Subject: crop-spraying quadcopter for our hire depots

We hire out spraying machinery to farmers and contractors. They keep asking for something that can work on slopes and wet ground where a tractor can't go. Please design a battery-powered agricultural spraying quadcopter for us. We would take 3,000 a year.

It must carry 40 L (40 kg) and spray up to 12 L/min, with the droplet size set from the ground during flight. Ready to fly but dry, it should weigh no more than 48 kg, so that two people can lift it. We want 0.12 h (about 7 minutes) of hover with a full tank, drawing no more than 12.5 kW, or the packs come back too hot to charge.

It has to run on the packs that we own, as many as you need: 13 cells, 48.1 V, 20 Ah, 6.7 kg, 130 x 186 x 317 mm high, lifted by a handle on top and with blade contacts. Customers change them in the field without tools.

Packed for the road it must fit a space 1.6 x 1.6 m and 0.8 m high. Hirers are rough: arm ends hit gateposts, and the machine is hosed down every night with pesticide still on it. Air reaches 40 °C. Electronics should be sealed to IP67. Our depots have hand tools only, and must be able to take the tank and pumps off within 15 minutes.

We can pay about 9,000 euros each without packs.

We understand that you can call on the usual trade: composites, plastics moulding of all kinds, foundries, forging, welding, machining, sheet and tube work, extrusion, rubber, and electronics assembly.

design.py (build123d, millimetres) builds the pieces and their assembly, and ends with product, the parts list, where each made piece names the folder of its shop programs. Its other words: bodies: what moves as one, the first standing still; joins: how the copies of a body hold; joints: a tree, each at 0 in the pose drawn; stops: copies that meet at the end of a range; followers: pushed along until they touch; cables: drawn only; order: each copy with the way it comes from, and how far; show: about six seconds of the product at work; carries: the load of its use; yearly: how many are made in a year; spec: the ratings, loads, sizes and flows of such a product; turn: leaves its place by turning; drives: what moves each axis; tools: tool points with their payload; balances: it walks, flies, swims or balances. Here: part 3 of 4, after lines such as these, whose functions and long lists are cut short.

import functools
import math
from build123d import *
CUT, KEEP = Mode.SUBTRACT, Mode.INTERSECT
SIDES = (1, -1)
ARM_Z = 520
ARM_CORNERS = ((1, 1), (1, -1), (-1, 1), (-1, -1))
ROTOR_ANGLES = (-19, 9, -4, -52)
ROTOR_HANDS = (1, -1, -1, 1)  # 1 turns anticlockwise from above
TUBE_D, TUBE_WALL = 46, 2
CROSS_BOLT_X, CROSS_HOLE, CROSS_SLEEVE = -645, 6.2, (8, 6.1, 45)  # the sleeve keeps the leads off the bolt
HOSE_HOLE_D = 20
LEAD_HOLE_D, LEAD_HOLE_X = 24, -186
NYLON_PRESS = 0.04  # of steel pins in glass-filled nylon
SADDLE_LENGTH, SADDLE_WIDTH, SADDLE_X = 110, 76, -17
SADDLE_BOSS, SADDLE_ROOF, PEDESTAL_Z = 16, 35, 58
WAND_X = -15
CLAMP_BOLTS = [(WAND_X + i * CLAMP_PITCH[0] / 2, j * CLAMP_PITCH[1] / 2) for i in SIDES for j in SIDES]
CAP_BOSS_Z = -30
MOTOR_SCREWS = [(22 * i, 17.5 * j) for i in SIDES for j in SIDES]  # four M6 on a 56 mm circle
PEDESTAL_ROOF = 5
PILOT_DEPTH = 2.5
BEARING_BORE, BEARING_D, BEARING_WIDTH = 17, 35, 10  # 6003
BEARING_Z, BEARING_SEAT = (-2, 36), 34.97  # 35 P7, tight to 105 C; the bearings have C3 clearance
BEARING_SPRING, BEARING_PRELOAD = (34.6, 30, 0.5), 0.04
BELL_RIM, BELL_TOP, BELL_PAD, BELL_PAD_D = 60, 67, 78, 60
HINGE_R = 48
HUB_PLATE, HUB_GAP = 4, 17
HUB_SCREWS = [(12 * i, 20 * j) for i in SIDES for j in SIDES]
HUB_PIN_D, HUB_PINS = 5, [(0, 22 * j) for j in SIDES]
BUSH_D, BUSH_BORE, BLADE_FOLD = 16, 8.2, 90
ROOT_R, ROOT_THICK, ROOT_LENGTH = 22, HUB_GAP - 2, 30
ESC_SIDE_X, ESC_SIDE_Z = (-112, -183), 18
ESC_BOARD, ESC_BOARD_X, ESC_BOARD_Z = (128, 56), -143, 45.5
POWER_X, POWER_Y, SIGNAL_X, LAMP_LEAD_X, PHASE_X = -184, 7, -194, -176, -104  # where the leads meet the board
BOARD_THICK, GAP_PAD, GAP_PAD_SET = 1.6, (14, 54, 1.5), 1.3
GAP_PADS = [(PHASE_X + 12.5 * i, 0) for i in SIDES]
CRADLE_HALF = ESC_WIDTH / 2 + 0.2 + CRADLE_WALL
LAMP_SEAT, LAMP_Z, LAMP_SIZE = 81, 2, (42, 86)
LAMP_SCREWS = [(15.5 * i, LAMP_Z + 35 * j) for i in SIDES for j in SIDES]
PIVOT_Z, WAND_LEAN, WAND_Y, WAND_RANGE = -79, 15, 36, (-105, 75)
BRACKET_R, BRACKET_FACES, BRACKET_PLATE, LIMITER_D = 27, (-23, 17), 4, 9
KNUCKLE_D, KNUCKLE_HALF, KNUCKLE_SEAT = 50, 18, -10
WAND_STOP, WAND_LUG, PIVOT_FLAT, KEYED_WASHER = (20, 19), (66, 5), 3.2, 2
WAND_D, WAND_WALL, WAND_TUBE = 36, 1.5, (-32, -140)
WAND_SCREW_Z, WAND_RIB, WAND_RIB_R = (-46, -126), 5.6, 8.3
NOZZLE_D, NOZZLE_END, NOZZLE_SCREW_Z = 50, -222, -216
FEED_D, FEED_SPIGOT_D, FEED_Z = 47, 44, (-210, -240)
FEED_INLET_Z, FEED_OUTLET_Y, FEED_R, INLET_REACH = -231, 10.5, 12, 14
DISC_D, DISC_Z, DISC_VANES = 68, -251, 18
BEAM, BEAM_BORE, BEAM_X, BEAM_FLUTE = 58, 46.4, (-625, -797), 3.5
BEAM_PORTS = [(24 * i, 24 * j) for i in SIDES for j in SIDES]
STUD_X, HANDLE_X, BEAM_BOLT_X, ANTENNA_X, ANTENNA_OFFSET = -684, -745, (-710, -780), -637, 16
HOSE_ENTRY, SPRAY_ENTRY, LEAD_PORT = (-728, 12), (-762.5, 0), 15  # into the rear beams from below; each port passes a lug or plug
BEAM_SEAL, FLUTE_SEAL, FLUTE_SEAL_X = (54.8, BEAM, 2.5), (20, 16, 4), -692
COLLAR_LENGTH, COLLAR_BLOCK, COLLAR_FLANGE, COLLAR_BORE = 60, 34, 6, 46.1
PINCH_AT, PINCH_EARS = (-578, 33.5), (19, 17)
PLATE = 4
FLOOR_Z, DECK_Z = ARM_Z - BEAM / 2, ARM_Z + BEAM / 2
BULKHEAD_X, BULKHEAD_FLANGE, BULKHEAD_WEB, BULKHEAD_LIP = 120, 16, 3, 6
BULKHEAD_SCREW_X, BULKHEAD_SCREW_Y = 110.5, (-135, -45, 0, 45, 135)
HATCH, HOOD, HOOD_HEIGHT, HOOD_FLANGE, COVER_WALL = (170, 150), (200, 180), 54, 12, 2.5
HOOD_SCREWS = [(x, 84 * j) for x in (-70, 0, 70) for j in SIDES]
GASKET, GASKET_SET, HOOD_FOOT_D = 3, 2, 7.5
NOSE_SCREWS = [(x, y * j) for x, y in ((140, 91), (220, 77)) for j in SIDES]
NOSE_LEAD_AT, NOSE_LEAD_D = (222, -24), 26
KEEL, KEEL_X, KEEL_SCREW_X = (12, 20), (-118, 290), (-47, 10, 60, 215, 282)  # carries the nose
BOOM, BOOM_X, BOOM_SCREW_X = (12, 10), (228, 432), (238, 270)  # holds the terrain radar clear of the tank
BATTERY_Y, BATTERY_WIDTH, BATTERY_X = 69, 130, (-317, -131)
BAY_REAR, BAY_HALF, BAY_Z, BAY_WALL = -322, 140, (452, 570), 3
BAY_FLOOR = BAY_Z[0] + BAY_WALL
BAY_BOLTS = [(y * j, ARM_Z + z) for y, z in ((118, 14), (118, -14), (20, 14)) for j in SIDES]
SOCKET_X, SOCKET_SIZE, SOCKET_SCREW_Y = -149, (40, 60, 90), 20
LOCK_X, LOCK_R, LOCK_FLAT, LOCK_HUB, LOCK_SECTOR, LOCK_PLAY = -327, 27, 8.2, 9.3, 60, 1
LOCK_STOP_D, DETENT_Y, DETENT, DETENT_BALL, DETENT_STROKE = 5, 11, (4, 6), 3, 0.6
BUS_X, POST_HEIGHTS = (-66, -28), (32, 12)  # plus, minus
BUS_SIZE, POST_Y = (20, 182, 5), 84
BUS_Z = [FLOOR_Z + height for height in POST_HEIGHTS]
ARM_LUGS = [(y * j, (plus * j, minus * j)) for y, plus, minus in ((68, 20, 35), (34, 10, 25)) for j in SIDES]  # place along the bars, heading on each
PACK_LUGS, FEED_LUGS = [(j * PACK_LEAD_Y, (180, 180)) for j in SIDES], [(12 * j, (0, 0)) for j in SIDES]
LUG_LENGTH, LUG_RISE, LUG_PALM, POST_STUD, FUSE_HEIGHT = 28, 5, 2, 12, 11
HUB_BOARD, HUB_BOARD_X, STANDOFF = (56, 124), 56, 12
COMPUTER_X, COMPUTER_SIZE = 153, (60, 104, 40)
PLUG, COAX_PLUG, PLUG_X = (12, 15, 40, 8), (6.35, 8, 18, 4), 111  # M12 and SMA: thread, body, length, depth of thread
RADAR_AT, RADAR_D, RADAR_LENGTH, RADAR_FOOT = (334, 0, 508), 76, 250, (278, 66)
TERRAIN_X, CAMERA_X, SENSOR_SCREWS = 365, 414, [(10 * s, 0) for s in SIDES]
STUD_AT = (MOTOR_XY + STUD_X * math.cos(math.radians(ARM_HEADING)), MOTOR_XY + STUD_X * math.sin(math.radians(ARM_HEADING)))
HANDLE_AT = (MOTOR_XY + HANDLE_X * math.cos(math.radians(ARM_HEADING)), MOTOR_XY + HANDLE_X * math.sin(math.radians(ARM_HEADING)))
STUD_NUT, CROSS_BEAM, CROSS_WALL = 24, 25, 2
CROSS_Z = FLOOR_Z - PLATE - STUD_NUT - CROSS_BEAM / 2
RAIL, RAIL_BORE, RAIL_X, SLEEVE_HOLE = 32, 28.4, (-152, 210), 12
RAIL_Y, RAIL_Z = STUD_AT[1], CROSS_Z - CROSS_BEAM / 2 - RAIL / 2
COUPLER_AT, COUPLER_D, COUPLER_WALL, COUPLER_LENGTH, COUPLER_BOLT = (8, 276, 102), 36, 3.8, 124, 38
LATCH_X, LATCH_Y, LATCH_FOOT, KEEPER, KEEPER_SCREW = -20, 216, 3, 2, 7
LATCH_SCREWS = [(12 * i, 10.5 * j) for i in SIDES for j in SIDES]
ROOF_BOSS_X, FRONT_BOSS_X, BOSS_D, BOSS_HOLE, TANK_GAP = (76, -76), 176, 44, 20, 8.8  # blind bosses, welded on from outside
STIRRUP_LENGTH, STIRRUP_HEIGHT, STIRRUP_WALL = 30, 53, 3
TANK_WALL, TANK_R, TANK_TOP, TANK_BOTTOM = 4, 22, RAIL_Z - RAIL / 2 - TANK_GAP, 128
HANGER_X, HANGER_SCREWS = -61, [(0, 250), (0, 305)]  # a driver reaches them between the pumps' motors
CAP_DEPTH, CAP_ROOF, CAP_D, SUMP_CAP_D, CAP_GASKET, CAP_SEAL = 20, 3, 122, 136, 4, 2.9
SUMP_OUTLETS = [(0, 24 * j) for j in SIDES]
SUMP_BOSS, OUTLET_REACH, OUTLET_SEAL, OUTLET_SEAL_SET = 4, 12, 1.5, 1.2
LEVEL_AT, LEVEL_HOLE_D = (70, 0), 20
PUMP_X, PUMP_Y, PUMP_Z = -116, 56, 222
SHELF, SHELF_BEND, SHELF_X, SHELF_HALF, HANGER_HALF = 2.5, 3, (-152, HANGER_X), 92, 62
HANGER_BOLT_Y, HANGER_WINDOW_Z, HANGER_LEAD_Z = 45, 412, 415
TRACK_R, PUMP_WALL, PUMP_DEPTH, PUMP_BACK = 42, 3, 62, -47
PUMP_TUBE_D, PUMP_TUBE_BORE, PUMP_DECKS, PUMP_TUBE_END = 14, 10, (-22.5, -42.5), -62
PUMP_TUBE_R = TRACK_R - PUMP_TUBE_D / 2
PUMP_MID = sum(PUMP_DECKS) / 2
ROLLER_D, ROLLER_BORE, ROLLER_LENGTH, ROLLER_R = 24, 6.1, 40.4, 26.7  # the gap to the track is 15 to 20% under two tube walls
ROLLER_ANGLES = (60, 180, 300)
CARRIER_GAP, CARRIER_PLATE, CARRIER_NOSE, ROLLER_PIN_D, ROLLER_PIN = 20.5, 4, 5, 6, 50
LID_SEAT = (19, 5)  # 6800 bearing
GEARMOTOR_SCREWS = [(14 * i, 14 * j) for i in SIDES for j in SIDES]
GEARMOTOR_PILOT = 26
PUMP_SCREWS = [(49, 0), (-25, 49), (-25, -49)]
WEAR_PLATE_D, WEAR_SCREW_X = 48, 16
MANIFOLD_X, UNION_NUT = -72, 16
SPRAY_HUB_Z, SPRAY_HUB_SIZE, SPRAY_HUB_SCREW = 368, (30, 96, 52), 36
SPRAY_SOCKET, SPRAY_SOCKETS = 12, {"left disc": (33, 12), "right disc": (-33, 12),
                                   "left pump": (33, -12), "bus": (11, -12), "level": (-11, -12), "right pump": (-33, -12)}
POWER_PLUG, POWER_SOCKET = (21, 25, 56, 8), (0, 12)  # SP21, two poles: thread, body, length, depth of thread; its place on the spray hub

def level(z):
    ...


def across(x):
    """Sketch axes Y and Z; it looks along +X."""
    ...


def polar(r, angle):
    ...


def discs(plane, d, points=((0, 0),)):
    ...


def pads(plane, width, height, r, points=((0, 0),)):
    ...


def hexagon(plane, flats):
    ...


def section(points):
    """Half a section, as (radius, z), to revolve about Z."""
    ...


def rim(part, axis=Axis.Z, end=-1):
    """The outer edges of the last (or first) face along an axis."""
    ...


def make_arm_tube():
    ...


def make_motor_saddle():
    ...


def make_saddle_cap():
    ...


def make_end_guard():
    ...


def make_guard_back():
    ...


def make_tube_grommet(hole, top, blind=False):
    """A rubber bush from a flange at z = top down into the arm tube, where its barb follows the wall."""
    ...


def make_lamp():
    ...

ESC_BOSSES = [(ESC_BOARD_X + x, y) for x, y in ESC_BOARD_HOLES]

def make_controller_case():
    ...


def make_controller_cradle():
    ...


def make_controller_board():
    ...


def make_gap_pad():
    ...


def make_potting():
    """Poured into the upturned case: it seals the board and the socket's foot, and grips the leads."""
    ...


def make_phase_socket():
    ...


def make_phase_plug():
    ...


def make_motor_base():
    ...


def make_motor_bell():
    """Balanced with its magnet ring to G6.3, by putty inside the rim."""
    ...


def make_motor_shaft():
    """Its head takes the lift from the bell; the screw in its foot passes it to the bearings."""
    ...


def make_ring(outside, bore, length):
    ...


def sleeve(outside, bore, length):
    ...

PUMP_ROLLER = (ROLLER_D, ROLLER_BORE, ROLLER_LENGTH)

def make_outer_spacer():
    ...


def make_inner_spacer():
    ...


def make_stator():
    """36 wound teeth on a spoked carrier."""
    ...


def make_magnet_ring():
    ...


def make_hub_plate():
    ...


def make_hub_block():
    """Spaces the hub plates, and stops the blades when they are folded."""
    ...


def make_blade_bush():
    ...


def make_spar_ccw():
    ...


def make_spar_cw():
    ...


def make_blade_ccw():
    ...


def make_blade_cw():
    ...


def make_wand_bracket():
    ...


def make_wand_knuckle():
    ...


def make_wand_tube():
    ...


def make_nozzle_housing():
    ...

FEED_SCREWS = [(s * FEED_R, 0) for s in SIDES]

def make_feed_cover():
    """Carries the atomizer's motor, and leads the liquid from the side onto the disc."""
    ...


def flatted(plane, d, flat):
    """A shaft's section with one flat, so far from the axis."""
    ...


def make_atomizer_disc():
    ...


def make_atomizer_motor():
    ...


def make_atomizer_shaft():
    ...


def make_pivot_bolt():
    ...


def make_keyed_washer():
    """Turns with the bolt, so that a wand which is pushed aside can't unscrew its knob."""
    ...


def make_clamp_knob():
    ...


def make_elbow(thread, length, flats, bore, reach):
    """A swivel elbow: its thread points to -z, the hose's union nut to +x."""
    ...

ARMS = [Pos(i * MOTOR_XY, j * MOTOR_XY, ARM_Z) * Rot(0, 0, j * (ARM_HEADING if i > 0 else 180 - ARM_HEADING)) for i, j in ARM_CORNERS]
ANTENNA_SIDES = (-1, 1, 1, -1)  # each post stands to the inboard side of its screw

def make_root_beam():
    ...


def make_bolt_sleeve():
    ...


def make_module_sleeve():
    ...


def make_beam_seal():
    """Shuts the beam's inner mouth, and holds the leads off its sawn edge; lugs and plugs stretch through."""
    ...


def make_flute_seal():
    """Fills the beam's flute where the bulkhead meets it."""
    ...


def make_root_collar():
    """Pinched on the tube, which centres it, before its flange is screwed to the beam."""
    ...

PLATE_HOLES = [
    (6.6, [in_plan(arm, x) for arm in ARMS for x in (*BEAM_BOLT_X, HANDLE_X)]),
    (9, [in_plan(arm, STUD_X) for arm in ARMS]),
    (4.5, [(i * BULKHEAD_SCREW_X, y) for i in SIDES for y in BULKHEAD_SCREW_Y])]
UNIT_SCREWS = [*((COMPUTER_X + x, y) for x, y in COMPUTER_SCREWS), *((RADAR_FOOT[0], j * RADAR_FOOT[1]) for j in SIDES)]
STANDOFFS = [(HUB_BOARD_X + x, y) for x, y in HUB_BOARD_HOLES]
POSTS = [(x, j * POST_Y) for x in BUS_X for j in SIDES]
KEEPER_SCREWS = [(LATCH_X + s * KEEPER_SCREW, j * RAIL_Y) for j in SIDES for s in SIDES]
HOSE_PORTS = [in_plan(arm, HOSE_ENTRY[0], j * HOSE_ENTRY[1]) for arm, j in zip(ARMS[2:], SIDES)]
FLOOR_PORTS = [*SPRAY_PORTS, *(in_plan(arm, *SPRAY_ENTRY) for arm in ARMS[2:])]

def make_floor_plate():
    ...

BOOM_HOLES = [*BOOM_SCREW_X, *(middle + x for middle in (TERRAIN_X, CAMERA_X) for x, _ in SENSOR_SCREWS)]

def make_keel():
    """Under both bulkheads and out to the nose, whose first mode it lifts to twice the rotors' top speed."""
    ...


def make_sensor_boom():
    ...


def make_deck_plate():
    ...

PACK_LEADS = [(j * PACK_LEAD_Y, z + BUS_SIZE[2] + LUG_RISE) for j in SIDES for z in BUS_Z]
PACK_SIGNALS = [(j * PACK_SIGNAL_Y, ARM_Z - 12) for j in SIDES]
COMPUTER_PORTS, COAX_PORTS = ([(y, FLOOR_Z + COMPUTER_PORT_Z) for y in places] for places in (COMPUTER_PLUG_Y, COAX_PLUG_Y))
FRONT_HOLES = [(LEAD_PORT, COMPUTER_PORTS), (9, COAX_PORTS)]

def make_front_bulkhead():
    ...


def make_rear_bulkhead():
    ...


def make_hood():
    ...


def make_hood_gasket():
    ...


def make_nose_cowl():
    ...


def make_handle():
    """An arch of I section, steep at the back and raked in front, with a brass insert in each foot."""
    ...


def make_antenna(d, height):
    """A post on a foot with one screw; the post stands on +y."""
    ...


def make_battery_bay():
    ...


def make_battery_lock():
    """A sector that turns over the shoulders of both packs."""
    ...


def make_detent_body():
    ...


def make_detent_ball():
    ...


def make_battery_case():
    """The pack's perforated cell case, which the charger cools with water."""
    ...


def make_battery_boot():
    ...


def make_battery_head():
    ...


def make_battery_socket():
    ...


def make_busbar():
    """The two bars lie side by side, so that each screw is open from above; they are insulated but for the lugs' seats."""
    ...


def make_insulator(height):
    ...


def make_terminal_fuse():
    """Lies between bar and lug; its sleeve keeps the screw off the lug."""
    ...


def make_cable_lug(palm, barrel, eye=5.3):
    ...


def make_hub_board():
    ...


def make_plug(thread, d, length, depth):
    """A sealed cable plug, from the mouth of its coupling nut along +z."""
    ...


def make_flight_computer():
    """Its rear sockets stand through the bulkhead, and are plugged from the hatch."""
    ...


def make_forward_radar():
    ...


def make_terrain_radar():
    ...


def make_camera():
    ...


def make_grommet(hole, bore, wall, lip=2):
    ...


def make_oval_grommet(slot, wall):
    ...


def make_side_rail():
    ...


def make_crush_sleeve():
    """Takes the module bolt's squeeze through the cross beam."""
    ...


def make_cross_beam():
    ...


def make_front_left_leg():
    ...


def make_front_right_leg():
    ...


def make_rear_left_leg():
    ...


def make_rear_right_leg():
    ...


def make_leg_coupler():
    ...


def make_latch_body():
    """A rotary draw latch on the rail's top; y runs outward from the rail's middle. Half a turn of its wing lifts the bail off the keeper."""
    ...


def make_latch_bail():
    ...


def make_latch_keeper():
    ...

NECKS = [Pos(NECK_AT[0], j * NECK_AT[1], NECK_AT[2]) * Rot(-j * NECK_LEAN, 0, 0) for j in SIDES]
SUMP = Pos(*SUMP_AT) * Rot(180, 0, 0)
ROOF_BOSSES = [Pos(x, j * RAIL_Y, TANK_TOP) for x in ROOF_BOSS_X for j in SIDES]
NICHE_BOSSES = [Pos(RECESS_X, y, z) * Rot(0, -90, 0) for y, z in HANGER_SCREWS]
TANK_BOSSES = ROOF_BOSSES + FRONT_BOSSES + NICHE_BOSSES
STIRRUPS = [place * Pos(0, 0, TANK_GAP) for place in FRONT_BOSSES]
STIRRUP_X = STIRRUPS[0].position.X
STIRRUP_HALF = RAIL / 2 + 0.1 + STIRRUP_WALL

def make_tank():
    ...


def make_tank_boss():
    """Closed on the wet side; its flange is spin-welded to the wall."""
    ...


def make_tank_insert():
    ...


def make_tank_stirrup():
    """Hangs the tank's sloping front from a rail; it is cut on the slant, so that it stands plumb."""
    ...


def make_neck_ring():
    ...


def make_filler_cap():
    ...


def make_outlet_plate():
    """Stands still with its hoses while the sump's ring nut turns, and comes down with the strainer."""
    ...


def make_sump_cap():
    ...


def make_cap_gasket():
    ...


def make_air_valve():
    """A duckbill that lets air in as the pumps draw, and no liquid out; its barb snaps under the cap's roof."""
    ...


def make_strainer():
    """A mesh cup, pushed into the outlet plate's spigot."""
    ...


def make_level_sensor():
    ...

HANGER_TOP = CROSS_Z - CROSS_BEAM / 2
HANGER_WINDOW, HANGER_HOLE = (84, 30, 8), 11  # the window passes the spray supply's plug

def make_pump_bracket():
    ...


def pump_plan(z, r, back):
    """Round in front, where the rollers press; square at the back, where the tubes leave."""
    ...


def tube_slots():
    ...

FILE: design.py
def make_pump_case():
    mouth, slots = TRACK_R + 0.3, tube_slots()
    with BuildPart() as case:
        extrude(pump_plan(-PUMP_DEPTH, mouth + PUMP_WALL, PUMP_BACK), PUMP_DEPTH, taper=0.6)
        extrude(discs(level(-PUMP_DEPTH), 10, PUMP_SCREWS), 14, taper=1)
        extrude(pump_plan(-PUMP_DEPTH, mouth, PUMP_BACK + PUMP_WALL), PUMP_DEPTH - PUMP_WALL, taper=0.6, mode=CUT)
        add(slots, mode=CUT)
        extrude(discs(level(0), GEARMOTOR_PILOT + 0.2), -PUMP_WALL, mode=CUT)
        extrude(discs(level(0), 4.5, GEARMOTOR_SCREWS), -PUMP_WALL, mode=CUT)
        extrude(discs(level(-PUMP_DEPTH), 2.95, PUMP_SCREWS), 12, taper=0.55, mode=CUT)
    return case.part


def pump_lid_moulding():
    with BuildPart() as lid:
        extrude(pump_plan(0, TRACK_R + 0.3 + PUMP_WALL, PUMP_BACK), -PUMP_WALL)
        extrude(discs(level(0), 10, PUMP_SCREWS), -PUMP_WALL)
        extrude(pump_plan(0, TRACK_R + 0.1, PUMP_BACK + PUMP_WALL + 0.2), 2, taper=5)  # pilot
        extrude(pump_plan(2, TRACK_R - 2, PUMP_BACK + PUMP_WALL + 2.3), -2, taper=5, mode=CUT)
        extrude(pads(level(0), 2.8, PUMP_TUBE_D + 0.4, 0, [(PUMP_BACK + 2.2, j * PUMP_TUBE_R) for j in SIDES]), PUMP_DEPTH + PUMP_DECKS[1] - PUMP_TUBE_D / 2, taper=1)  # close the tubes' slots
        extrude(discs(level(0), 25), -9, taper=2)
        extrude(discs(level(0), 8, [(WEAR_SCREW_X, 0)]), -12, taper=2)
        extrude(discs(level(0), LID_SEAT[0] - 0.6), 0.3 - LID_SEAT[1], taper=1, mode=CUT)
        extrude(discs(level(0), 16), -6.5, mode=CUT)
        extrude(discs(level(0), 2.3, [(WEAR_SCREW_X, 0)]), -9.5, mode=CUT)
        extrude(discs(level(0), 3.9, PUMP_SCREWS), -PUMP_WALL, mode=CUT)
    return lid.part


def make_pump_lid():
    moulding = pump_lid_moulding()
    with BuildPart() as lid:
        add(moulding)
        extrude(discs(level(0), LID_SEAT[0]), -LID_SEAT[1], mode=CUT)
    return lid.part


WEAR_HOLES = [(16, (0, 0)), (3.2, (WEAR_SCREW_X, 0))]


def make_bearing_plate():
    with BuildPart() as plate:
        extrude(discs(level(0), WEAR_PLATE_D), 1)
        for d, at in WEAR_HOLES:
            extrude(discs(level(0), d, [at]), 1, mode=CUT)
    return plate.part


def make_roller_carrier():
    """One half; two face each other on the shaft's flat, pressed together on the rollers' pins as one rotor."""
    top, pins = CARRIER_GAP + CARRIER_PLATE, [polar(ROLLER_R, a) for a in ROLLER_ANGLES]
    with BuildPart() as carrier:
        extrude(discs(level(CARRIER_GAP), 67), CARRIER_PLATE, taper=2)
        extrude(discs(level(CARRIER_GAP), 18), -CARRIER_GAP, taper=1)
        extrude(discs(level(top), 13), CARRIER_NOSE, taper=1)
        extrude(flatted(level(0), 10.5, 4.25), top + CARRIER_NOSE, taper=0.45, mode=CUT)
        extrude(discs(level(top), 10, pins), 2, taper=3)
        extrude(discs(level(CARRIER_GAP), ROLLER_PIN_D - NYLON_PRESS, pins), ROLLER_PIN / 2 + 0.2 - CARRIER_GAP, mode=CUT)
    return carrier.part


def make_pump_roller():
    return sleeve(*PUMP_ROLLER)


def make_pump_tube():
    # Drawn round all along; the rollers pinch it shut against the track
    with BuildPart() as tube:
        with BuildLine() as path:
            Line((PUMP_TUBE_END, -PUMP_TUBE_R), (0, -PUMP_TUBE_R))
            CenterArc((0, 0), PUMP_TUBE_R, -90, 180)
            Line((0, PUMP_TUBE_R), (PUMP_TUBE_END, PUMP_TUBE_R))
        with BuildSketch(across(PUMP_TUBE_END)):
            with Locations((-PUMP_TUBE_R, 0)):
                Circle(PUMP_TUBE_D / 2)
                Circle(PUMP_TUBE_BORE / 2, mode=CUT)
        sweep(path=path.wire())
    return tube.part


def make_manifold():
    """An F fitting: two 10 mm barbs for the decks, and a union nut for the hose."""
    decks = [(0, z - PUMP_MID) for z in PUMP_DECKS]
    with BuildPart() as fitting:
        revolve(section([(0, -19), (8, -19), (8, 19), (6, 21), (6, 36), (0, 36)]))
        extrude(hexagon(level(24), UNION_NUT), 12)
        extrude(discs(across(0), PUMP_TUBE_BORE + 0.6, decks), 24)
        extrude(discs(level(-16), 11), 32, mode=CUT)
        extrude(discs(level(0), 6), 36, mode=CUT)
        extrude(discs(across(0), 7.5, decks), 24, mode=CUT)
    return fitting.part

def make_gearmotor():
    with BuildPart() as motor:
        revolve(section([(0, 20), (6.1, 20), (6.1, -4), (GEARMOTOR_PILOT / 2, -4), (GEARMOTOR_PILOT / 2, 0), (27, 0), (27, 38), (24, 41), (24, 88), (21, 92), (0, 92)]))
        extrude(discs(level(0), 4, GEARMOTOR_SCREWS), 10, mode=CUT)
    return motor.part


def make_gearmotor_shaft():
    shoulder, journal = PUMP_MID + CARRIER_GAP + CARRIER_PLATE + CARRIER_NOSE - SHELF, -PUMP_DEPTH - SHELF
    with BuildPart() as shaft:
        extrude(discs(level(shoulder), 12), 19.9 - shoulder)
        extrude(flatted(level(shoulder), 10, 4), journal - 5 - shoulder)
        chamfer(rim(shaft, end=0), 0.5)
    return shaft.part


def make_spray_hub():
    depth, width, height = SPRAY_HUB_SIZE
    with BuildPart() as hub:
        extrude(pads(across(0), width, height, 8), -depth)
        chamfer(rim(hub, Axis.X, 0), 3)
        extrude(discs(across(-depth), PLUG[0], SPRAY_SOCKETS.values()), -SPRAY_SOCKET)  # keyed M12 sockets
        extrude(discs(across(-depth), POWER_PLUG[0], [POWER_SOCKET]), -SPRAY_SOCKET)  # keyed SP21 power inlet
        extrude(discs(across(0), 4, [(j * SPRAY_HUB_SCREW, 0) for j in SIDES]), -10, mode=CUT)
    return hub.part


# Standard parts

CAP_HEADS = {3: 5.5, 4: 7, 5: 8.5, 6: 10, 8: 13}
BUTTON_HEADS = {3: 5.7, 4: 7.6, 5: 9.5, 6: 10.5, 8: 14}
WASHERS, WIDE_WASHER = {6: (12, 6.4, 1.6), 8: (16, 8.4, 1.6)}, (24, 8.4, 2)
LOCK_NUTS = {5: (8, 4.7, 6.2), 6: (10, 5.2, 7), 8: (13, 6.8, 9.2)}


def shank(d, length):
    lead = min(0.12 * d, 0.6)
    return [(0, -length), (d / 2 - lead, -length), (d / 2, lead - length), (d / 2, 0)]


def make_cap_screw(d, length):
    r = CAP_HEADS[d] / 2
    with BuildPart() as screw:
        revolve(section([*shank(d, length), (r, 0), (r, 0.9 * d), (0.9 * r, d), (0, d)]))
        extrude(hexagon(level(d), 0.8 * d), -0.55 * d, mode=CUT)
    return screw.part


def make_button_screw(d, length):
    r, height = BUTTON_HEADS[d] / 2, 0.55 * d
    with BuildPart() as screw:
        with BuildSketch(Plane.XZ):
            with BuildLine():
                Polyline((0.42 * r, height), (0, height), *shank(d, length), (r, 0), (r, 0.15 * height))
                RadiusArc((0.42 * r, height), (r, 0.15 * height), 1.2 * r)
            make_face()
        revolve()
        extrude(hexagon(level(height), 0.6 * d), -0.3 * d, mode=CUT)
    return screw.part


def make_tapping_screw(d, length):
    r, height = 0.94 * d, 0.82 * d
    with BuildPart() as screw:
        revolve(section([(0, -length), (0.1 * d, -length), (d / 2, 0.8 * d - length), (d / 2, 0), (r, 0), (r, 0.58 * height), (0.66 * r, height), (0, height)]))
        extrude(pads(level(height), d, 0.2 * d, 0, [Rot(0, 0, 0), Rot(0, 0, 90)]), -0.4 * d, mode=CUT)
    return screw.part


def make_hex_bolt(length):
    with BuildPart() as bolt:
        revolve(section([*shank(8, length), (0, 0)]))
        extrude(hexagon(level(0), 13), 5.3)
    return bolt.part


def make_shoulder_screw():
    with BuildPart() as screw:
        revolve(section([*shank(6, 9.5), (4, 0), (4, 10), (6.5, 10), (6.5, 15.5), (0, 15.5)]))
        extrude(hexagon(level(15.5), 4), -3.3, mode=CUT)
    return screw.part


def make_lock_nut(d):
    flats, body, height = LOCK_NUTS[d]
    with BuildPart() as nut:
        extrude(hexagon(level(0), flats), body)
        extrude(discs(level(body), 0.94 * flats), height - body, taper=20)
        extrude(discs(level(0), d), height, mode=CUT)
    return nut.part


def make_hex_spacer(d, flats, length):
    with BuildPart() as spacer:
        extrude(hexagon(level(0), flats), length)
        extrude(discs(level(0), d), length, mode=CUT)
    return spacer.part


def make_insert():
    with BuildPart() as insert:
        revolve(section([(3, 0), (3.5, 0), (3.5, -10), (3, -10)]))
    return insert.part


def make_roller_pin():
    with BuildPart() as pin:
        extrude(discs(level(0), ROLLER_PIN_D), ROLLER_PIN)
        chamfer(pin.edges().filter_by(GeomType.CIRCLE), 0.6)
    return pin.part


def make_square_nut():
    with BuildPart() as nut:
        extrude(pads(level(0), 10, 10, 0), 5)
        extrude(discs(level(0), 6), 5, mode=CUT)
    return nut.part


# Where the units stand

DOWN = Rot(180, 0, 0)  # a screw with its head below
TO_X, FROM_X = Rot(0, 90, 0), Rot(0, -90, 0)  # a screw with its head toward +x, or toward -x
MOTORS = [arm * Pos(0, 0, PEDESTAL_Z) for arm in ARMS]
ROTORS = [Pos(motor.position) * Rot(0, 0, angle) for motor, angle in zip(MOTORS, ROTOR_ANGLES)]
HINGES = [rotor * Rot(0, 0, turn) * Pos(HINGE_R, 0, BELL_PAD + HUB_PLATE + HUB_GAP / 2) for rotor in ROTORS for turn in (0, 180)]
PIVOTS = [arm * Pos(WAND_X, 0, PIVOT_Z) * Rot(0, 0, 90 + 90 * j) for arm, j in zip(ARMS[2:], SIDES)]
WANDS = [pivot * Pos(0, WAND_Y, 0) * Rot(0, j * WAND_LEAN, 0) for pivot, j in zip(PIVOTS, SIDES)]
SIDE_HOLES = [arm * Pos(WAND_X, 0, 0) * Rot(-90 * j, 0, 0) for arm in ARMS for j in SIDES]
PLUGS, HOSE_BUSHES = [*SIDE_HOLES[:5], SIDE_HOLES[7]], SIDE_HOLES[5:7]
PUMPS = [Pos(PUMP_X, j * PUMP_Y, PUMP_Z) for j in SIDES]
CAPS = [place * Pos(0, 0, CAP_SEAL) for place in (*NECKS, SUMP)]
LATCHES = [Pos(LATCH_X, j * RAIL_Y, RAIL_Z + RAIL / 2) * Rot(0, 0, 90 - 90 * j) for j in SIDES]
ANTENNAS = [arm * Pos(ANTENNA_X, 0, BEAM / 2 + PLATE) * Rot(0, 0, 90 - 90 * s) for arm, s in zip(ARMS, ANTENNA_SIDES)]
COUPLER_BOLTS = [(COUPLER_AT[0] + s * COUPLER_BOLT, j * COUPLER_AT[1]) for j in SIDES for s in SIDES]
BULKHEAD_SCREWS = PLATE_HOLES[2][1]
BEAM_SEALS = [arm * Pos(BEAM_X[1] - BEAM_SEAL[2] / 2, 0, 0) * Rot(0, 0, 90 - 90 * j) * Location(across(-BEAM_SEAL[2] / 2)) for arm, (_, j) in zip(ARMS, ARM_CORNERS)]
FLUTE_SEALS = [arm * Pos(FLUTE_SEAL_X, i * j * (BEAM_FLUTE - BEAM / 2), 0) * Rot(90 * i * j, 0, 0) for arm, (i, j) in zip(ARMS, ARM_CORNERS)]
UNDER_FLOOR, OVER_DECK, HUB_FACE = FLOOR_Z - PLATE, DECK_Z + PLATE, HUB_GAP / 2 + HUB_PLATE
PINCH_FACE = PINCH_EARS[1] / 2 - 0.53  # where the drafted ear meets head and nut
STUDS = PLATE_HOLES[1][1]
INLET = Pos(0, 21, FEED_INLET_Z) * Rot(-90, 0, 0) * Rot(0, 0, -90)
OUTLETS = [CAPS[2] * Pos(x, y, SUMP_BOSS + OUTLET_SEAL_SET) * Rot(0, 0, 180) for x, y in SUMP_OUTLETS[::-1]]
MANIFOLDS = [pump * Pos(MANIFOLD_X, s * j * PUMP_TUBE_R, PUMP_MID) * turn for pump, j in zip(PUMPS, SIDES) for s, turn in ((-1, DOWN), (1, Rot(0, 0, 0)))]  # suction, delivery
BOOM_Z = UNDER_FLOOR - KEEL[1]
SENSOR_Z = BOOM_Z - BOOM[1]
SPRAY_MOUTHS = Pos(HANGER_X - SHELF - SPRAY_HUB_SIZE[0] - SPRAY_SOCKET, 0, SPRAY_HUB_Z)
SPRAY_PLUGS = {name: SPRAY_MOUTHS * Pos(PLUG[3], y, z) for name, (y, z) in SPRAY_SOCKETS.items()}
POWER_PLUG_AT = SPRAY_MOUTHS * Pos(POWER_PLUG[3], *POWER_SOCKET)
SPRAY_TAILS = {"supply": POWER_PLUG_AT * Pos(-POWER_PLUG[2], 0, 0), **{name: place * Pos(-PLUG[2], 0, 0) for name, place in SPRAY_PLUGS.items()}}
DETENT_AT = Pos(LOCK_X, DETENT_Y, BAY_Z[1] + DETENT_STROKE - DETENT_BALL / 2)


def lug_places(lugs):
    """On the plus bar, then on the minus bar."""
    return [Pos(BUS_X[pole], y, BUS_Z[pole] + BUS_SIZE[2]) * Rot(0, 0, angles[pole]) for pole in range(2) for y, angles in lugs]


FUSES = lug_places(FEED_LUGS)[:2]
FEEDS = [*(fuse * Pos(0, 0, FUSE_HEIGHT) for fuse in FUSES), *lug_places(FEED_LUGS)[2:]]  # avionics and spray plus, then their minus


def bay_wall_x(z):
    """The drafted inner face of the bay's front wall."""
    return -BULKHEAD_X - BAY_WALL - (BAY_Z[1] - z) * math.tan(math.radians(0.6))


def toward_y(j):
    return Rot(-90 * j, 0, 0)


if __name__ == "__main__":
    cap_screw, button_screw, tapping_screw = (functools.cache(make) for make in (make_cap_screw, make_button_screw, make_tapping_screw))
    lock_nut, ring = functools.cache(make_lock_nut), functools.cache(make_ring)

    def at(places, piece):
        return [place * piece for place in places]

    def on(units, places, piece):
        return [unit * place * piece for unit in units for place in places]

    assembly = Compound(children=[
        Pos(0, 0, UNDER_FLOOR) * make_floor_plate(),  # Floor plate-1
        Pos(0, 0, DECK_Z) * make_deck_plate(),  # Deck plate-1
        *at(ARMS, make_root_beam()),  # Root beam
        Pos(BULKHEAD_X, 0, ARM_Z) * make_front_bulkhead(),  # Front bulkhead-1
        Pos(-BULKHEAD_X, 0, ARM_Z) * Rot(0, 0, 180) * make_rear_bulkhead(),  # Rear bulkhead-1
        *at([Pos(x, y, UNDER_FLOOR) * DOWN for x, y in BULKHEAD_SCREWS if y], button_screw(4, 10)),  # Floor screw
        Pos(0, 0, UNDER_FLOOR) * make_keel(),  # Keel-1
        *at([Pos(i * BULKHEAD_SCREW_X, 0, BOOM_Z) * DOWN for i in SIDES], cap_screw(4, 30)),  # Keel bolt
        *at([Pos(x, 0, FLOOR_Z) for x in KEEL_SCREW_X], button_screw(4, 12)),  # Keel screw
        *on(ARMS, [Pos(x, 0, -BEAM / 2) for x in (*BEAM_BOLT_X, HANDLE_X)], make_bolt_sleeve()),  # Bolt sleeve
        *on(ARMS, [Pos(STUD_X, 0, -BEAM / 2)], make_module_sleeve()),  # Module sleeve
        *at(BEAM_SEALS, make_beam_seal()),  # Beam seal
        *at(FLUTE_SEALS, make_flute_seal()),  # Flute seal
        *at([Pos(x, y, OVER_DECK) for x, y in BULKHEAD_SCREWS], button_screw(4, 10)),  # Deck screw
        *on(ARMS, [Pos(x, 0, BEAM / 2 + PLATE) for x in BEAM_BOLT_X], cap_screw(6, 75)),  # Beam bolt
        *on(ARMS, [Pos(x, 0, -BEAM / 2 - PLATE) * DOWN for x in BEAM_BOLT_X], lock_nut(6)),  # Beam nut
        *at(ARMS, make_root_collar()),  # Root collar
        *on(ARMS, [Pos(BEAM_X[0] + COLLAR_FLANGE, y, z) * TO_X for y, z in BEAM_PORTS], cap_screw(5, 16)),  # Collar screw
        *on(ARMS, [Pos(*PINCH_AT, PINCH_FACE)], cap_screw(5, 25)),  # Pinch bolt
        *on(ARMS, [Pos(*PINCH_AT, -PINCH_FACE) * DOWN], lock_nut(5)),  # Pinch nut
        *at([Pos(0, j * HANDLE_AT[1], OVER_DECK) for j in SIDES], make_handle()),  # Handle
        *on(ARMS, [Pos(HANDLE_X, 0, BEAM / 2 + PLATE) * DOWN], make_insert()),  # Handle insert
        *on(ARMS, [Pos(HANDLE_X, 0, -BEAM / 2 - PLATE) * DOWN], cap_screw(6, 75)),  # Handle bolt
        Pos(0, 0, OVER_DECK) * make_hood_gasket(),  # Hood gasket-1
        Pos(0, 0, OVER_DECK + GASKET_SET) * make_hood(),  # Hood-1
        *at([Pos(x, y, OVER_DECK + GASKET_SET + COVER_WALL) for x, y in HOOD_SCREWS], button_screw(4, 10)),  # Hood screw
        Pos(0, 0, FLOOR_Z) * make_nose_cowl(),  # Nose cowl-1
        *at([Pos(x, y, FLOOR_Z + COVER_WALL) for x, y in NOSE_SCREWS], button_screw(4, 8)),  # Cowl screw
        *on(ANTENNAS, [Pos(0, ANTENNA_OFFSET, -PLATE - 2)], make_grommet(5, 2.4, 2, 1)),  # Coax grommet
        *at(ANTENNAS[:2], make_antenna(23, 90)),  # RTK antenna
        *at(ANTENNAS[2:], make_antenna(19, 100)),  # Radio antenna
        *on(ANTENNAS, [Pos(0, 0, 3.5)], cap_screw(4, 12)),  # Antenna screw

        *at(ARMS, make_arm_tube()),  # Arm tube
        *on(ARMS, [Pos(CROSS_BOLT_X, -CROSS_SLEEVE[2] / 2, 0) * toward_y(1)], ring(*CROSS_SLEEVE)),  # Cross sleeve
        *on(ARMS, [Pos(CROSS_BOLT_X, BEAM_FLUTE - BEAM / 2, 0) * toward_y(-1)], button_screw(6, 60)),  # Cross bolt
        *on(ARMS, [Pos(CROSS_BOLT_X, BEAM / 2 - BEAM_FLUTE, 0) * toward_y(1)], lock_nut(6)),  # Cross nut
        *at(ARMS, make_motor_saddle()),  # Motor saddle
        *at(ARMS, make_saddle_cap()),  # Saddle cap
        *on(ARMS[:2], [Pos(x, y, CAP_BOSS_Z) * DOWN for x, y in CLAMP_BOLTS], button_screw(6, 45)),  # Clamp bolt
        *on(ARMS[2:], [Pos(x, y, CAP_BOSS_Z - BRACKET_PLATE - WASHERS[6][2]) * DOWN for x, y in CLAMP_BOLTS], button_screw(6, 45)),  # Clamp bolt
        *on(ARMS[2:], [Pos(x, y, CAP_BOSS_Z) * DOWN for x, y in CLAMP_BOLTS], ring(LIMITER_D, 6.3, BRACKET_PLATE)),  # Limiter
        *on(ARMS[2:], [Pos(x, y, CAP_BOSS_Z - BRACKET_PLATE) * DOWN for x, y in CLAMP_BOLTS], ring(*WASHERS[6])),  # Clamp washer
        *at(PLUGS, make_tube_grommet(HOSE_HOLE_D, SADDLE_WIDTH / 2, blind=True)),  # Blanking plug
        *at(HOSE_BUSHES, make_tube_grommet(HOSE_HOLE_D, SADDLE_WIDTH / 2)),  # Hose grommet
        *on(ARMS, [Pos(LEAD_HOLE_X, 0, 0)], make_tube_grommet(LEAD_HOLE_D, TUBE_D / 2)),  # Arm grommet
        *at(ARMS, make_guard_back()),  # Guard back
        *at(ARMS, make_end_guard()),  # End guard
        *at(ARMS, make_lamp()),  # Lamp
        *on(ARMS, [Pos(LAMP_SEAT + 4, y, z) * TO_X for y, z in LAMP_SCREWS], tapping_screw(3.5, 16)),  # Lamp screw
        *at(ARMS, make_controller_case()),  # Controller case
        *at(ARMS, make_controller_cradle()),  # Controller cradle
        *on(ARMS, [Pos(x, j * CRADLE_HALF, ESC_SIDE_Z) * toward_y(j) for j in SIDES for x in ESC_SIDE_X], button_screw(4, 10)),  # Cradle screw
        *on(ARMS, [Pos(x, y, ESC_BOARD_Z) for x, y in GAP_PADS], make_gap_pad()),  # Gap pad
        *on(ARMS, [Pos(ESC_BOARD_X, 0, ESC_BOARD_Z) * DOWN], make_controller_board()),  # Controller board
        *on(ARMS, [Pos(x, y, ESC_BOARD_Z - BOARD_THICK) * DOWN for x, y in ESC_BOSSES], button_screw(3, 6)),  # Board screw
        *at(ARMS, make_potting()),  # Potting
        *on(ARMS, [Pos(PHASE_X, 0, 0)], make_phase_socket()),  # Phase socket
        *on(ARMS, [Pos(PHASE_X, 0, 0)], make_phase_plug()),  # Phase plug

        *at(MOTORS, make_motor_base()),  # Motor base
        *on(MOTORS, [Pos(x, y, -PEDESTAL_ROOF) * DOWN for x, y in MOTOR_SCREWS], cap_screw(6, 16)),  # Motor screw
        *at(MOTORS, make_stator()),  # Stator
        *on(MOTORS, [Pos(0, 0, z) for z in BEARING_Z], ring(BEARING_D, 22.9, BEARING_WIDTH)),  # Motor bearing outer
        *on(MOTORS, [Pos(0, 0, z) for z in BEARING_Z], ring(22.8, BEARING_BORE, BEARING_WIDTH)),  # Motor bearing inner
        *on(MOTORS, [Pos(0, 0, BEARING_Z[0] + BEARING_WIDTH)], make_outer_spacer()),  # Outer spacer
        *on(MOTORS, [Pos(0, 0, BEARING_Z[0] + BEARING_WIDTH)], make_inner_spacer()),  # Inner spacer
        *on(MOTORS, [Pos(0, 0, -PILOT_DEPTH)], ring(*BEARING_SPRING)),  # Bearing wave washer
        *at(ROTORS, make_motor_shaft()),  # Motor shaft
        *on(ROTORS, [Pos(0, 0, BEARING_Z[0] - 4)], ring(21, 8.4, 4)),  # Shaft washer
        *on(ROTORS, [Pos(0, 0, BEARING_Z[0] - 4) * DOWN], button_screw(8, 20)),  # Shaft screw
        *at(ROTORS, make_motor_bell()),  # Motor bell
        *at(ROTORS, make_magnet_ring()),  # Magnet ring
        *on(ROTORS, [Pos(0, 0, BELL_PAD), Pos(0, 0, BELL_PAD + HUB_PLATE + HUB_GAP)], make_hub_plate()),  # Hub plate
        *on(ROTORS, [Pos(0, 0, BELL_PAD + HUB_PLATE)], make_hub_block()),  # Hub block
        *on(ROTORS, [Pos(x, y, BELL_PAD + 2 * HUB_FACE) for x, y in HUB_SCREWS], button_screw(6, 35)),  # Hub screw
        *on(ROTORS, [Pos(x, y, BELL_PAD + 0.5) for x, y in HUB_PINS], ring(HUB_PIN_D, 3, 24)),  # Hub pin
        *at([hinge for k, hinge in enumerate(HINGES) if ROTOR_HANDS[k // 2] > 0], make_blade_ccw()),  # Blade CCW
        *at([hinge for k, hinge in enumerate(HINGES) if ROTOR_HANDS[k // 2] < 0], make_blade_cw()),  # Blade CW
        *at([hinge for k, hinge in enumerate(HINGES) if ROTOR_HANDS[k // 2] > 0], make_spar_ccw()),  # Spar CCW
        *at([hinge for k, hinge in enumerate(HINGES) if ROTOR_HANDS[k // 2] < 0], make_spar_cw()),  # Spar CW
        *on(HINGES, [Pos(0, 0, -HUB_GAP / 2)], make_blade_bush()),  # Blade bush
        *on(HINGES, [Pos(0, 0, -HUB_GAP / 2), Pos(0, 0, ROOT_THICK / 2)], ring(40, BUSH_D + 0.2, 1)),  # Blade washer
        *on(HINGES, [Pos(0, 0, HUB_FACE)], button_screw(8, 35)),  # Blade bolt
        *on(HINGES, [Pos(0, 0, -HUB_FACE) * DOWN], lock_nut(8)),  # Blade nut

        *at(PIVOTS, make_wand_bracket()),  # Wand bracket
        *on(PIVOTS, [Pos(0, BRACKET_FACES[1], 0) * toward_y(1)], ring(44, 8.4, 1)),  # Friction washer
        *at(WANDS, make_wand_knuckle()),  # Wand knuckle
        *on(WANDS, [Pos(0, KNUCKLE_SEAT, 0) * toward_y(1)], make_pivot_bolt()),  # Pivot bolt
        *on(WANDS, [Pos(0, BRACKET_FACES[0] - WAND_Y, 0) * toward_y(-1)], make_keyed_washer()),  # Keyed washer
        *on(WANDS, [Pos(0, BRACKET_FACES[0] - WAND_Y - KEYED_WASHER, 0) * toward_y(-1)], make_clamp_knob()),  # Clamp knob
        *at(WANDS, make_wand_tube()),  # Wand tube
        *on(WANDS, [Pos(0, j * WAND_D / 2, z) * toward_y(j) for j in SIDES for z in WAND_SCREW_Z], tapping_screw(2.9, 9.5)),  # Wand screw
        *at(WANDS, make_nozzle_housing()),  # Nozzle housing
        *on(WANDS, [Pos(0, j * NOZZLE_D / 2, NOZZLE_SCREW_Z) * toward_y(j) for j in SIDES], button_screw(3, 10)),  # Nozzle screw
        *at(WANDS, make_feed_cover()),  # Feed cover
        *on(WANDS, [INLET], make_elbow(8, 8, 11, 5, INLET_REACH)),  # Inlet elbow
        *on(WANDS, [Pos(0, 0, FEED_Z[0])], make_atomizer_motor()),  # Atomizer motor
        *on(WANDS, [Pos(0, 0, FEED_Z[0])], make_atomizer_shaft()),  # Atomizer shaft
        *on(WANDS, [Pos(x, y, FEED_Z[1]) * DOWN for x, y in FEED_SCREWS], cap_screw(3, 35)),  # Atomizer screw
        *on(WANDS, [Pos(0, 0, FEED_Z[1])], ring(13, 8.3, 5)),  # Disc bearing outer
        *on(WANDS, [Pos(0, 0, FEED_Z[1])], ring(8.2, 6, 5)),  # Disc bearing inner
        *on(WANDS, [Pos(0, 0, DISC_Z)], make_atomizer_disc()),  # Atomizer disc
        *on(WANDS, [Pos(0, 0, DISC_Z) * DOWN], button_screw(3, 8)),  # Disc screw

        Pos(0, 0, 0) * make_battery_bay(),  # Battery bay-1
        *at([Pos(BULKHEAD_WEB - BULKHEAD_X, y, z) * TO_X for y, z in BAY_BOLTS], button_screw(6, 12)),  # Bay bolt
        *at([Pos(bay_wall_x(z - 5), y, z) * FROM_X for y, z in BAY_BOLTS], make_square_nut()),  # Bay nut
        *at([Pos(-BULKHEAD_X, y, z) * TO_X for y, z in PACK_LEADS], make_grommet(LEAD_PORT, 9.6, BULKHEAD_WEB, 1.5)),  # Lead grommet
        *at([Pos(-BULKHEAD_X, y, z) * TO_X for y, z in PACK_SIGNALS], make_grommet(LEAD_PORT, 4, BULKHEAD_WEB)),  # Signal grommet
        *at([Pos(BULKHEAD_X - BULKHEAD_WEB, y, z) * TO_X for y, z in COMPUTER_PORTS], make_grommet(LEAD_PORT, PLUG[0], BULKHEAD_WEB)),  # Nose grommet
        *at([Pos(BULKHEAD_X - BULKHEAD_WEB, y, z) * TO_X for y, z in COAX_PORTS], make_grommet(FRONT_HOLES[1][0], COAX_PLUG[0], BULKHEAD_WEB)),  # Antenna grommet
        *at([Pos(SOCKET_X, j * BATTERY_Y, BAY_FLOOR) for j in SIDES], make_battery_socket()),  # Battery socket
        *at([Pos(SOCKET_X, j * BATTERY_Y + s * SOCKET_SCREW_Y, BAY_Z[0]) * DOWN for j in SIDES for s in SIDES], button_screw(4, 10)),  # Socket screw
        *at([Pos(0, j * BATTERY_Y, 0) for j in SIDES], make_battery_case()),  # Battery case
        *at([Pos(0, j * BATTERY_Y, 0) for j in SIDES], make_battery_head()),  # Battery head
        *at([Pos(0, j * BATTERY_Y, 0) for j in SIDES], make_battery_boot()),  # Battery boot
        Pos(LOCK_X, 0, BAY_Z[1]) * make_insert(),  # Lock insert-1
        Pos(LOCK_X, 0, BAY_Z[1]) * make_battery_lock(),  # Battery lock-1
        Pos(LOCK_X, 0, BAY_Z[1] + LOCK_HUB) * ring(15, 8.4, 0.5),  # Wave washer-1
        Pos(LOCK_X, 0, BAY_Z[1]) * make_shoulder_screw(),  # Lock screw-1
        Pos(LOCK_X, DETENT_Y, BAY_Z[1]) * make_detent_body(),  # Detent body-1
        DETENT_AT * make_detent_ball(),  # Detent ball-1

        *at([Pos(x, y, FLOOR_Z) for x, y in POSTS[:2]], make_insulator(POST_HEIGHTS[0])),  # Tall insulator
        *at([Pos(x, y, FLOOR_Z) for x, y in POSTS[2:]], make_insulator(POST_HEIGHTS[1])),  # Insulator
        *at([Pos(x, y, UNDER_FLOOR) * DOWN for x, y in POSTS], button_screw(5, 10)),  # Insulator screw
        *at([Pos(x, j * POST_Y, z + BUS_SIZE[2]) for x, z in zip(BUS_X, BUS_Z) for j in SIDES], lock_nut(5)),  # Insulator nut
        *at([Pos(x, 0, z) for x, z in zip(BUS_X, BUS_Z)], make_busbar()),  # Busbar
        *at(lug_places(ARM_LUGS), make_cable_lug(11, 9.6)),  # Arm lug
        *at(lug_places(PACK_LUGS), make_cable_lug(13, 11)),  # Pack lug
        *at(FEEDS, make_cable_lug(12, 6.6, 6.5)),  # Hub lug
        *on([*lug_places(ARM_LUGS), *lug_places(PACK_LUGS), *FEEDS[2:]], [Pos(0, 0, LUG_PALM)], button_screw(5, 8)),  # Lug screw
        *at(FUSES, make_terminal_fuse()),  # Terminal fuse
        *on(FEEDS[:2], [Pos(0, 0, LUG_PALM)], ring(12, 5.3, 2)),  # Fuse washer
        *on(FEEDS[:2], [Pos(0, 0, LUG_PALM + 2)], button_screw(5, 20)),  # Fuse screw
        *at([Pos(x, y, FLOOR_Z) for x, y in STANDOFFS], make_hex_spacer(3, 5.5, STANDOFF)),  # Standoff
        *at([Pos(x, y, UNDER_FLOOR) * DOWN for x, y in STANDOFFS], button_screw(3, 8)),  # Standoff screw
        Pos(HUB_BOARD_X, 0, FLOOR_Z + STANDOFF) * make_hub_board(),  # Hub board-1
        *at([Pos(x, y, FLOOR_Z + STANDOFF + BOARD_THICK) for x, y in STANDOFFS], button_screw(3, 6)),  # Hub board screw
        Pos(COMPUTER_X, 0, FLOOR_Z) * make_flight_computer(),  # Flight computer-1
        *at([Pos(PLUG_X, y, z) * FROM_X for y, z in COMPUTER_PORTS], make_plug(*PLUG)),  # Computer plug
        *at([Pos(PLUG_X, y, z) * FROM_X for y, z in COAX_PORTS], make_plug(*COAX_PLUG)),  # Coax plug
        Pos(*RADAR_AT) * make_forward_radar(),  # Forward radar-1
        *at([Pos(x, y, UNDER_FLOOR) * DOWN for x, y in UNIT_SCREWS], button_screw(4, 10)),  # Unit screw
        Pos(0, 0, BOOM_Z) * make_sensor_boom(),  # Sensor boom-1
        *at([Pos(x, 0, SENSOR_Z) * DOWN for x in BOOM_SCREW_X], button_screw(4, 16)),  # Boom screw
        Pos(TERRAIN_X, 0, SENSOR_Z) * make_terrain_radar(),  # Terrain radar-1
        Pos(CAMERA_X, 0, SENSOR_Z) * make_camera(),  # Camera-1
        *at([Pos(x, 0, BOOM_Z) for x in BOOM_HOLES[2:]], button_screw(4, 16)),  # Sensor screw
        Pos(*NOSE_LEAD_AT, UNDER_FLOOR) * make_grommet(NOSE_LEAD_D, NOSE_LEAD_D - 3, PLATE),  # Cowl grommet-1
        *at([Pos(x, y, FLOOR_Z) * DOWN for x, y in FLOOR_PORTS], make_grommet(LEAD_PORT, 4, PLATE)),  # Floor grommet
        *at([Pos(x, y, FLOOR_Z) * DOWN for x, y in HOSE_PORTS], make_grommet(LEAD_PORT, 12, PLATE)),  # Riser grommet

        *at([Pos(0, j * RAIL_Y, RAIL_Z) for j in SIDES], make_side_rail()),  # Side rail
        *at([Pos(i * STUD_AT[0], 0, CROSS_Z) for i in SIDES], make_cross_beam()),  # Cross beam
        Pos(0, 0, 0) * make_front_left_leg(),  # Front left leg-1
        Pos(0, 0, 0) * make_front_right_leg(),  # Front right leg-1
        Pos(0, 0, 0) * make_rear_left_leg(),  # Rear left leg-1
        Pos(0, 0, 0) * make_rear_right_leg(),  # Rear right leg-1
        *at([Pos(COUPLER_AT[0], j * COUPLER_AT[1], COUPLER_AT[2]) for j in SIDES], make_leg_coupler()),  # Leg coupler
        *at([Pos(x, y, COUPLER_AT[2] + COUPLER_D / 2) for x, y in COUPLER_BOLTS], cap_screw(6, 45)),  # Leg bolt
        *at([Pos(x, y, COUPLER_AT[2] - COUPLER_D / 2) * DOWN for x, y in COUPLER_BOLTS], lock_nut(6)),  # Leg nut
        *at([Pos(x, y, RAIL_Z + RAIL / 2) for x, y in STUDS], make_crush_sleeve()),  # Crush sleeve
        *at([Pos(x, y, RAIL_Z - RAIL / 2) * DOWN for x, y in STUDS], ring(*WIDE_WASHER)),  # Module washer
        *at([Pos(x, y, RAIL_Z - RAIL / 2 - WIDE_WASHER[2]) * DOWN for x, y in STUDS], make_hex_bolt(70)),  # Rail bolt
        *at([Pos(x, y, UNDER_FLOOR - STUD_NUT) for x, y in STUDS], make_hex_spacer(8, 13, STUD_NUT)),  # Coupling nut
        *at([Pos(x, y, OVER_DECK) for x, y in STUDS], cap_screw(8, 75)),  # Module bolt
        *at(LATCHES, make_latch_body()),  # Latch body
        *at(LATCHES, make_latch_bail()),  # Latch bail
        *on(LATCHES, [Pos(x, y, LATCH_FOOT) for x, y in LATCH_SCREWS], button_screw(4, 10)),  # Latch screw
        *on(LATCHES, [Pos(0, 0, FLOOR_Z - RAIL_Z - RAIL / 2)], make_latch_keeper()),  # Latch keeper
        *at([Pos(x, y, FLOOR_Z + KEEPER) for x, y in KEEPER_SCREWS], button_screw(4, 6)),  # Keeper screw
        Pos(0, 0, 0) * make_tank(),  # Tank-1
        *at(TANK_BOSSES, make_tank_boss()),  # Tank boss
        *at(TANK_BOSSES, make_tank_insert()),  # Tank insert
        *on(ROOF_BOSSES, [Pos(0, 0, TANK_GAP + RAIL)], button_screw(8, 40)),  # Tank bolt
        *at(STIRRUPS, make_tank_stirrup()),  # Tank stirrup
        *on(STIRRUPS, [Pos(0, 0, STIRRUP_WALL)], button_screw(8, 12)),  # Stirrup screw
        *at([Pos(STIRRUP_X, j * (RAIL_Y + STIRRUP_HALF), RAIL_Z) * toward_y(j) for j in SIDES], button_screw(6, 50)),  # Stirrup bolt
        *at([Pos(STIRRUP_X, j * (RAIL_Y - STIRRUP_HALF), RAIL_Z) * toward_y(-j) for j in SIDES], lock_nut(6)),  # Stirrup nut
        *on(NICHE_BOSSES, [Pos(0, 0, TANK_GAP + SHELF)], ring(*WASHERS[8])),  # Niche washer
        *on(NICHE_BOSSES, [Pos(0, 0, TANK_GAP + SHELF + WASHERS[8][2])], button_screw(8, 12)),  # Niche screw
        *at([*NECKS, SUMP], make_neck_ring()),  # Neck ring
        *at([*NECKS, SUMP], make_cap_gasket()),  # Cap gasket
        *at(CAPS[:2], make_filler_cap()),  # Filler cap
        *on(CAPS[:2], [Pos(0, 0, CAP_ROOF)], make_air_valve()),  # Air valve
        CAPS[2] * make_outlet_plate(),  # Outlet plate-1
        CAPS[2] * Pos(0, 0, CAP_ROOF) * make_sump_cap(),  # Sump cap-1
        CAPS[2] * make_strainer(),  # Strainer-1
        *at(OUTLETS, make_elbow(12, 12, 19, 6.5, OUTLET_REACH)),  # Outlet elbow
        *on(OUTLETS, [DOWN], ring(19, 12, OUTLET_SEAL)),  # Outlet seal
        *at([CAPS[2] * Pos(x, y) * DOWN for x, y in SUMP_OUTLETS[::-1]], make_hex_spacer(12, 18, 6)),  # Outlet nut
        Pos(*LEVEL_AT, TANK_TOP - TANK_WALL) * make_grommet(LEVEL_HOLE_D, 13, TANK_WALL),  # Sensor seal-1
        Pos(*LEVEL_AT, TANK_TOP + 2) * make_level_sensor(),  # Level sensor-1

        Pos(0, 0, 0) * make_pump_bracket(),  # Pump bracket-1
        *at([Pos(-STUD_AT[0], j * HANGER_BOLT_Y, HANGER_TOP + CROSS_WALL) for j in SIDES], button_screw(6, 16)),  # Bracket bolt
        *at([Pos(-STUD_AT[0], j * HANGER_BOLT_Y, HANGER_TOP - SHELF) * DOWN for j in SIDES], lock_nut(6)),  # Bracket nut
        Location(across(HANGER_X - SHELF)) * Pos(0, HANGER_WINDOW_Z) * make_oval_grommet(HANGER_WINDOW, SHELF),  # Window grommet-1
        Pos(HANGER_X - SHELF, 0, SPRAY_HUB_Z) * make_spray_hub(),  # Spray hub-1
        *at([Pos(HANGER_X, j * SPRAY_HUB_SCREW, SPRAY_HUB_Z) * TO_X for j in SIDES], button_screw(4, 10)),  # Spray hub screw
        *at([place * FROM_X for place in SPRAY_PLUGS.values()], make_plug(*PLUG)),  # Spray plug
        POWER_PLUG_AT * FROM_X * make_plug(*POWER_PLUG),  # Spray power plug-1
        *on(PUMPS, [Pos(0, 0, SHELF)], make_gearmotor()),  # Gearmotor
        *on(PUMPS, [Pos(0, 0, SHELF)], make_gearmotor_shaft()),  # Gearmotor shaft
        *at(PUMPS, make_pump_case()),  # Pump case
        *on(PUMPS, [Pos(x, y, -PUMP_WALL) * DOWN for x, y in GEARMOTOR_SCREWS], button_screw(4, 12)),  # Gearmotor screw
        *on(PUMPS, [Pos(0, 0, PUMP_MID), Pos(0, 0, PUMP_MID) * DOWN], make_roller_carrier()),  # Roller carrier
        *on(PUMPS, [Pos(*polar(ROLLER_R, a), PUMP_MID - ROLLER_PIN / 2) for a in ROLLER_ANGLES], make_roller_pin()),  # Roller pin
        *on(PUMPS, [Pos(*polar(ROLLER_R, a), PUMP_MID - ROLLER_LENGTH / 2) for a in ROLLER_ANGLES], make_pump_roller()),  # Pump roller
        *on(PUMPS, [Pos(0, 0, z) for z in PUMP_DECKS], make_pump_tube()),  # Pump tube
        *on(PUMPS, [Pos(PUMP_BACK - 1.5, j * PUMP_TUBE_R, z) * FROM_X for z in PUMP_DECKS for j in SIDES], ring(17, PUMP_TUBE_D - 0.4, 7)),  # Tube clamp
        *at(MANIFOLDS, make_manifold()),  # Manifold
        *on(PUMPS, [Pos(0, 0, -PUMP_DEPTH)], make_pump_lid()),  # Pump lid
        *on(PUMPS, [Pos(0, 0, -PUMP_DEPTH - 5)], ring(19, 13, 5)),  # Pump bearing outer
        *on(PUMPS, [Pos(0, 0, -PUMP_DEPTH - 5)], ring(12.9, 10, 5)),  # Pump bearing inner
        *on(PUMPS, [Pos(0, 0, -PUMP_DEPTH)], make_bearing_plate()),  # Bearing plate
        *on(PUMPS, [Pos(WEAR_SCREW_X, 0, 1 - PUMP_DEPTH)], tapping_screw(2.9, 9.5)),  # Plate screw
        *on(PUMPS, [Pos(x, y, -PUMP_DEPTH - PUMP_WALL) * DOWN for x, y in PUMP_SCREWS], tapping_screw(3.5, 13)),  # Pump screw
    ])


X, Y, Z = (1, 0, 0), (0, 1, 0), (0, 0, 1)
REAR, RIGHT, BELOW = (-1, 0, 0), (0, -1, 0), (0, 0, -1)
SIDE_NAMES = ("left", "right")
WORLD = Location()


def point(place, *p):
    return [round(v, 2) for v in (place * Pos(*p)).position]


def way(place, direction):
    return [round(v, 5) for v in ((place * Pos(*direction)).position - place.position).normalized()]


def of(name, k=0, count=1):
    """The copies of a piece that belong to the k-th unit, which has count of them."""
    return [f"{name}-{k * count + n + 1}" for n in range(count)]


def one(name, k=0):
    return f"{name}-{k + 1}"


def every(name, count):
    return of(name, 0, count)


def put(copies, direction=None, travel=60, place=WORLD, **more):
    step = {"put": [copies] if isinstance(copies, str) else copies, **more}
    return {**step, "from": way(place, direction), "travel": travel} if direction else step


def group(name, *steps):
    return {"group": name, "steps": list(steps)}


def blade_copy(n, part="Blade"):
    hand = ROTOR_HANDS[n // 2]
    return one(f"{part} CCW" if hand > 0 else f"{part} CW", 2 * ROTOR_HANDS[:n // 2].count(hand) + n % 2)


def whole_blade(n):
    return [blade_copy(n), blade_copy(n, "Spar")]


def bearing(name, k):
    return [one(f"{name} outer", k), one(f"{name} inner", k)]


def beam_order(k):
    return [
        group(f"beam {k + 1}", put(one("Root beam", k)), put(one("Beam seal", k), REAR, place=ARMS[k]), put(one("Flute seal", k), Z, place=FLUTE_SEALS[k]), put(one("Coax grommet", k), Z)),
        put(f"@beam {k + 1}", Z, 70), put([*of("Bolt sleeve", k, 3), one("Module sleeve", k)], Z, 70)]
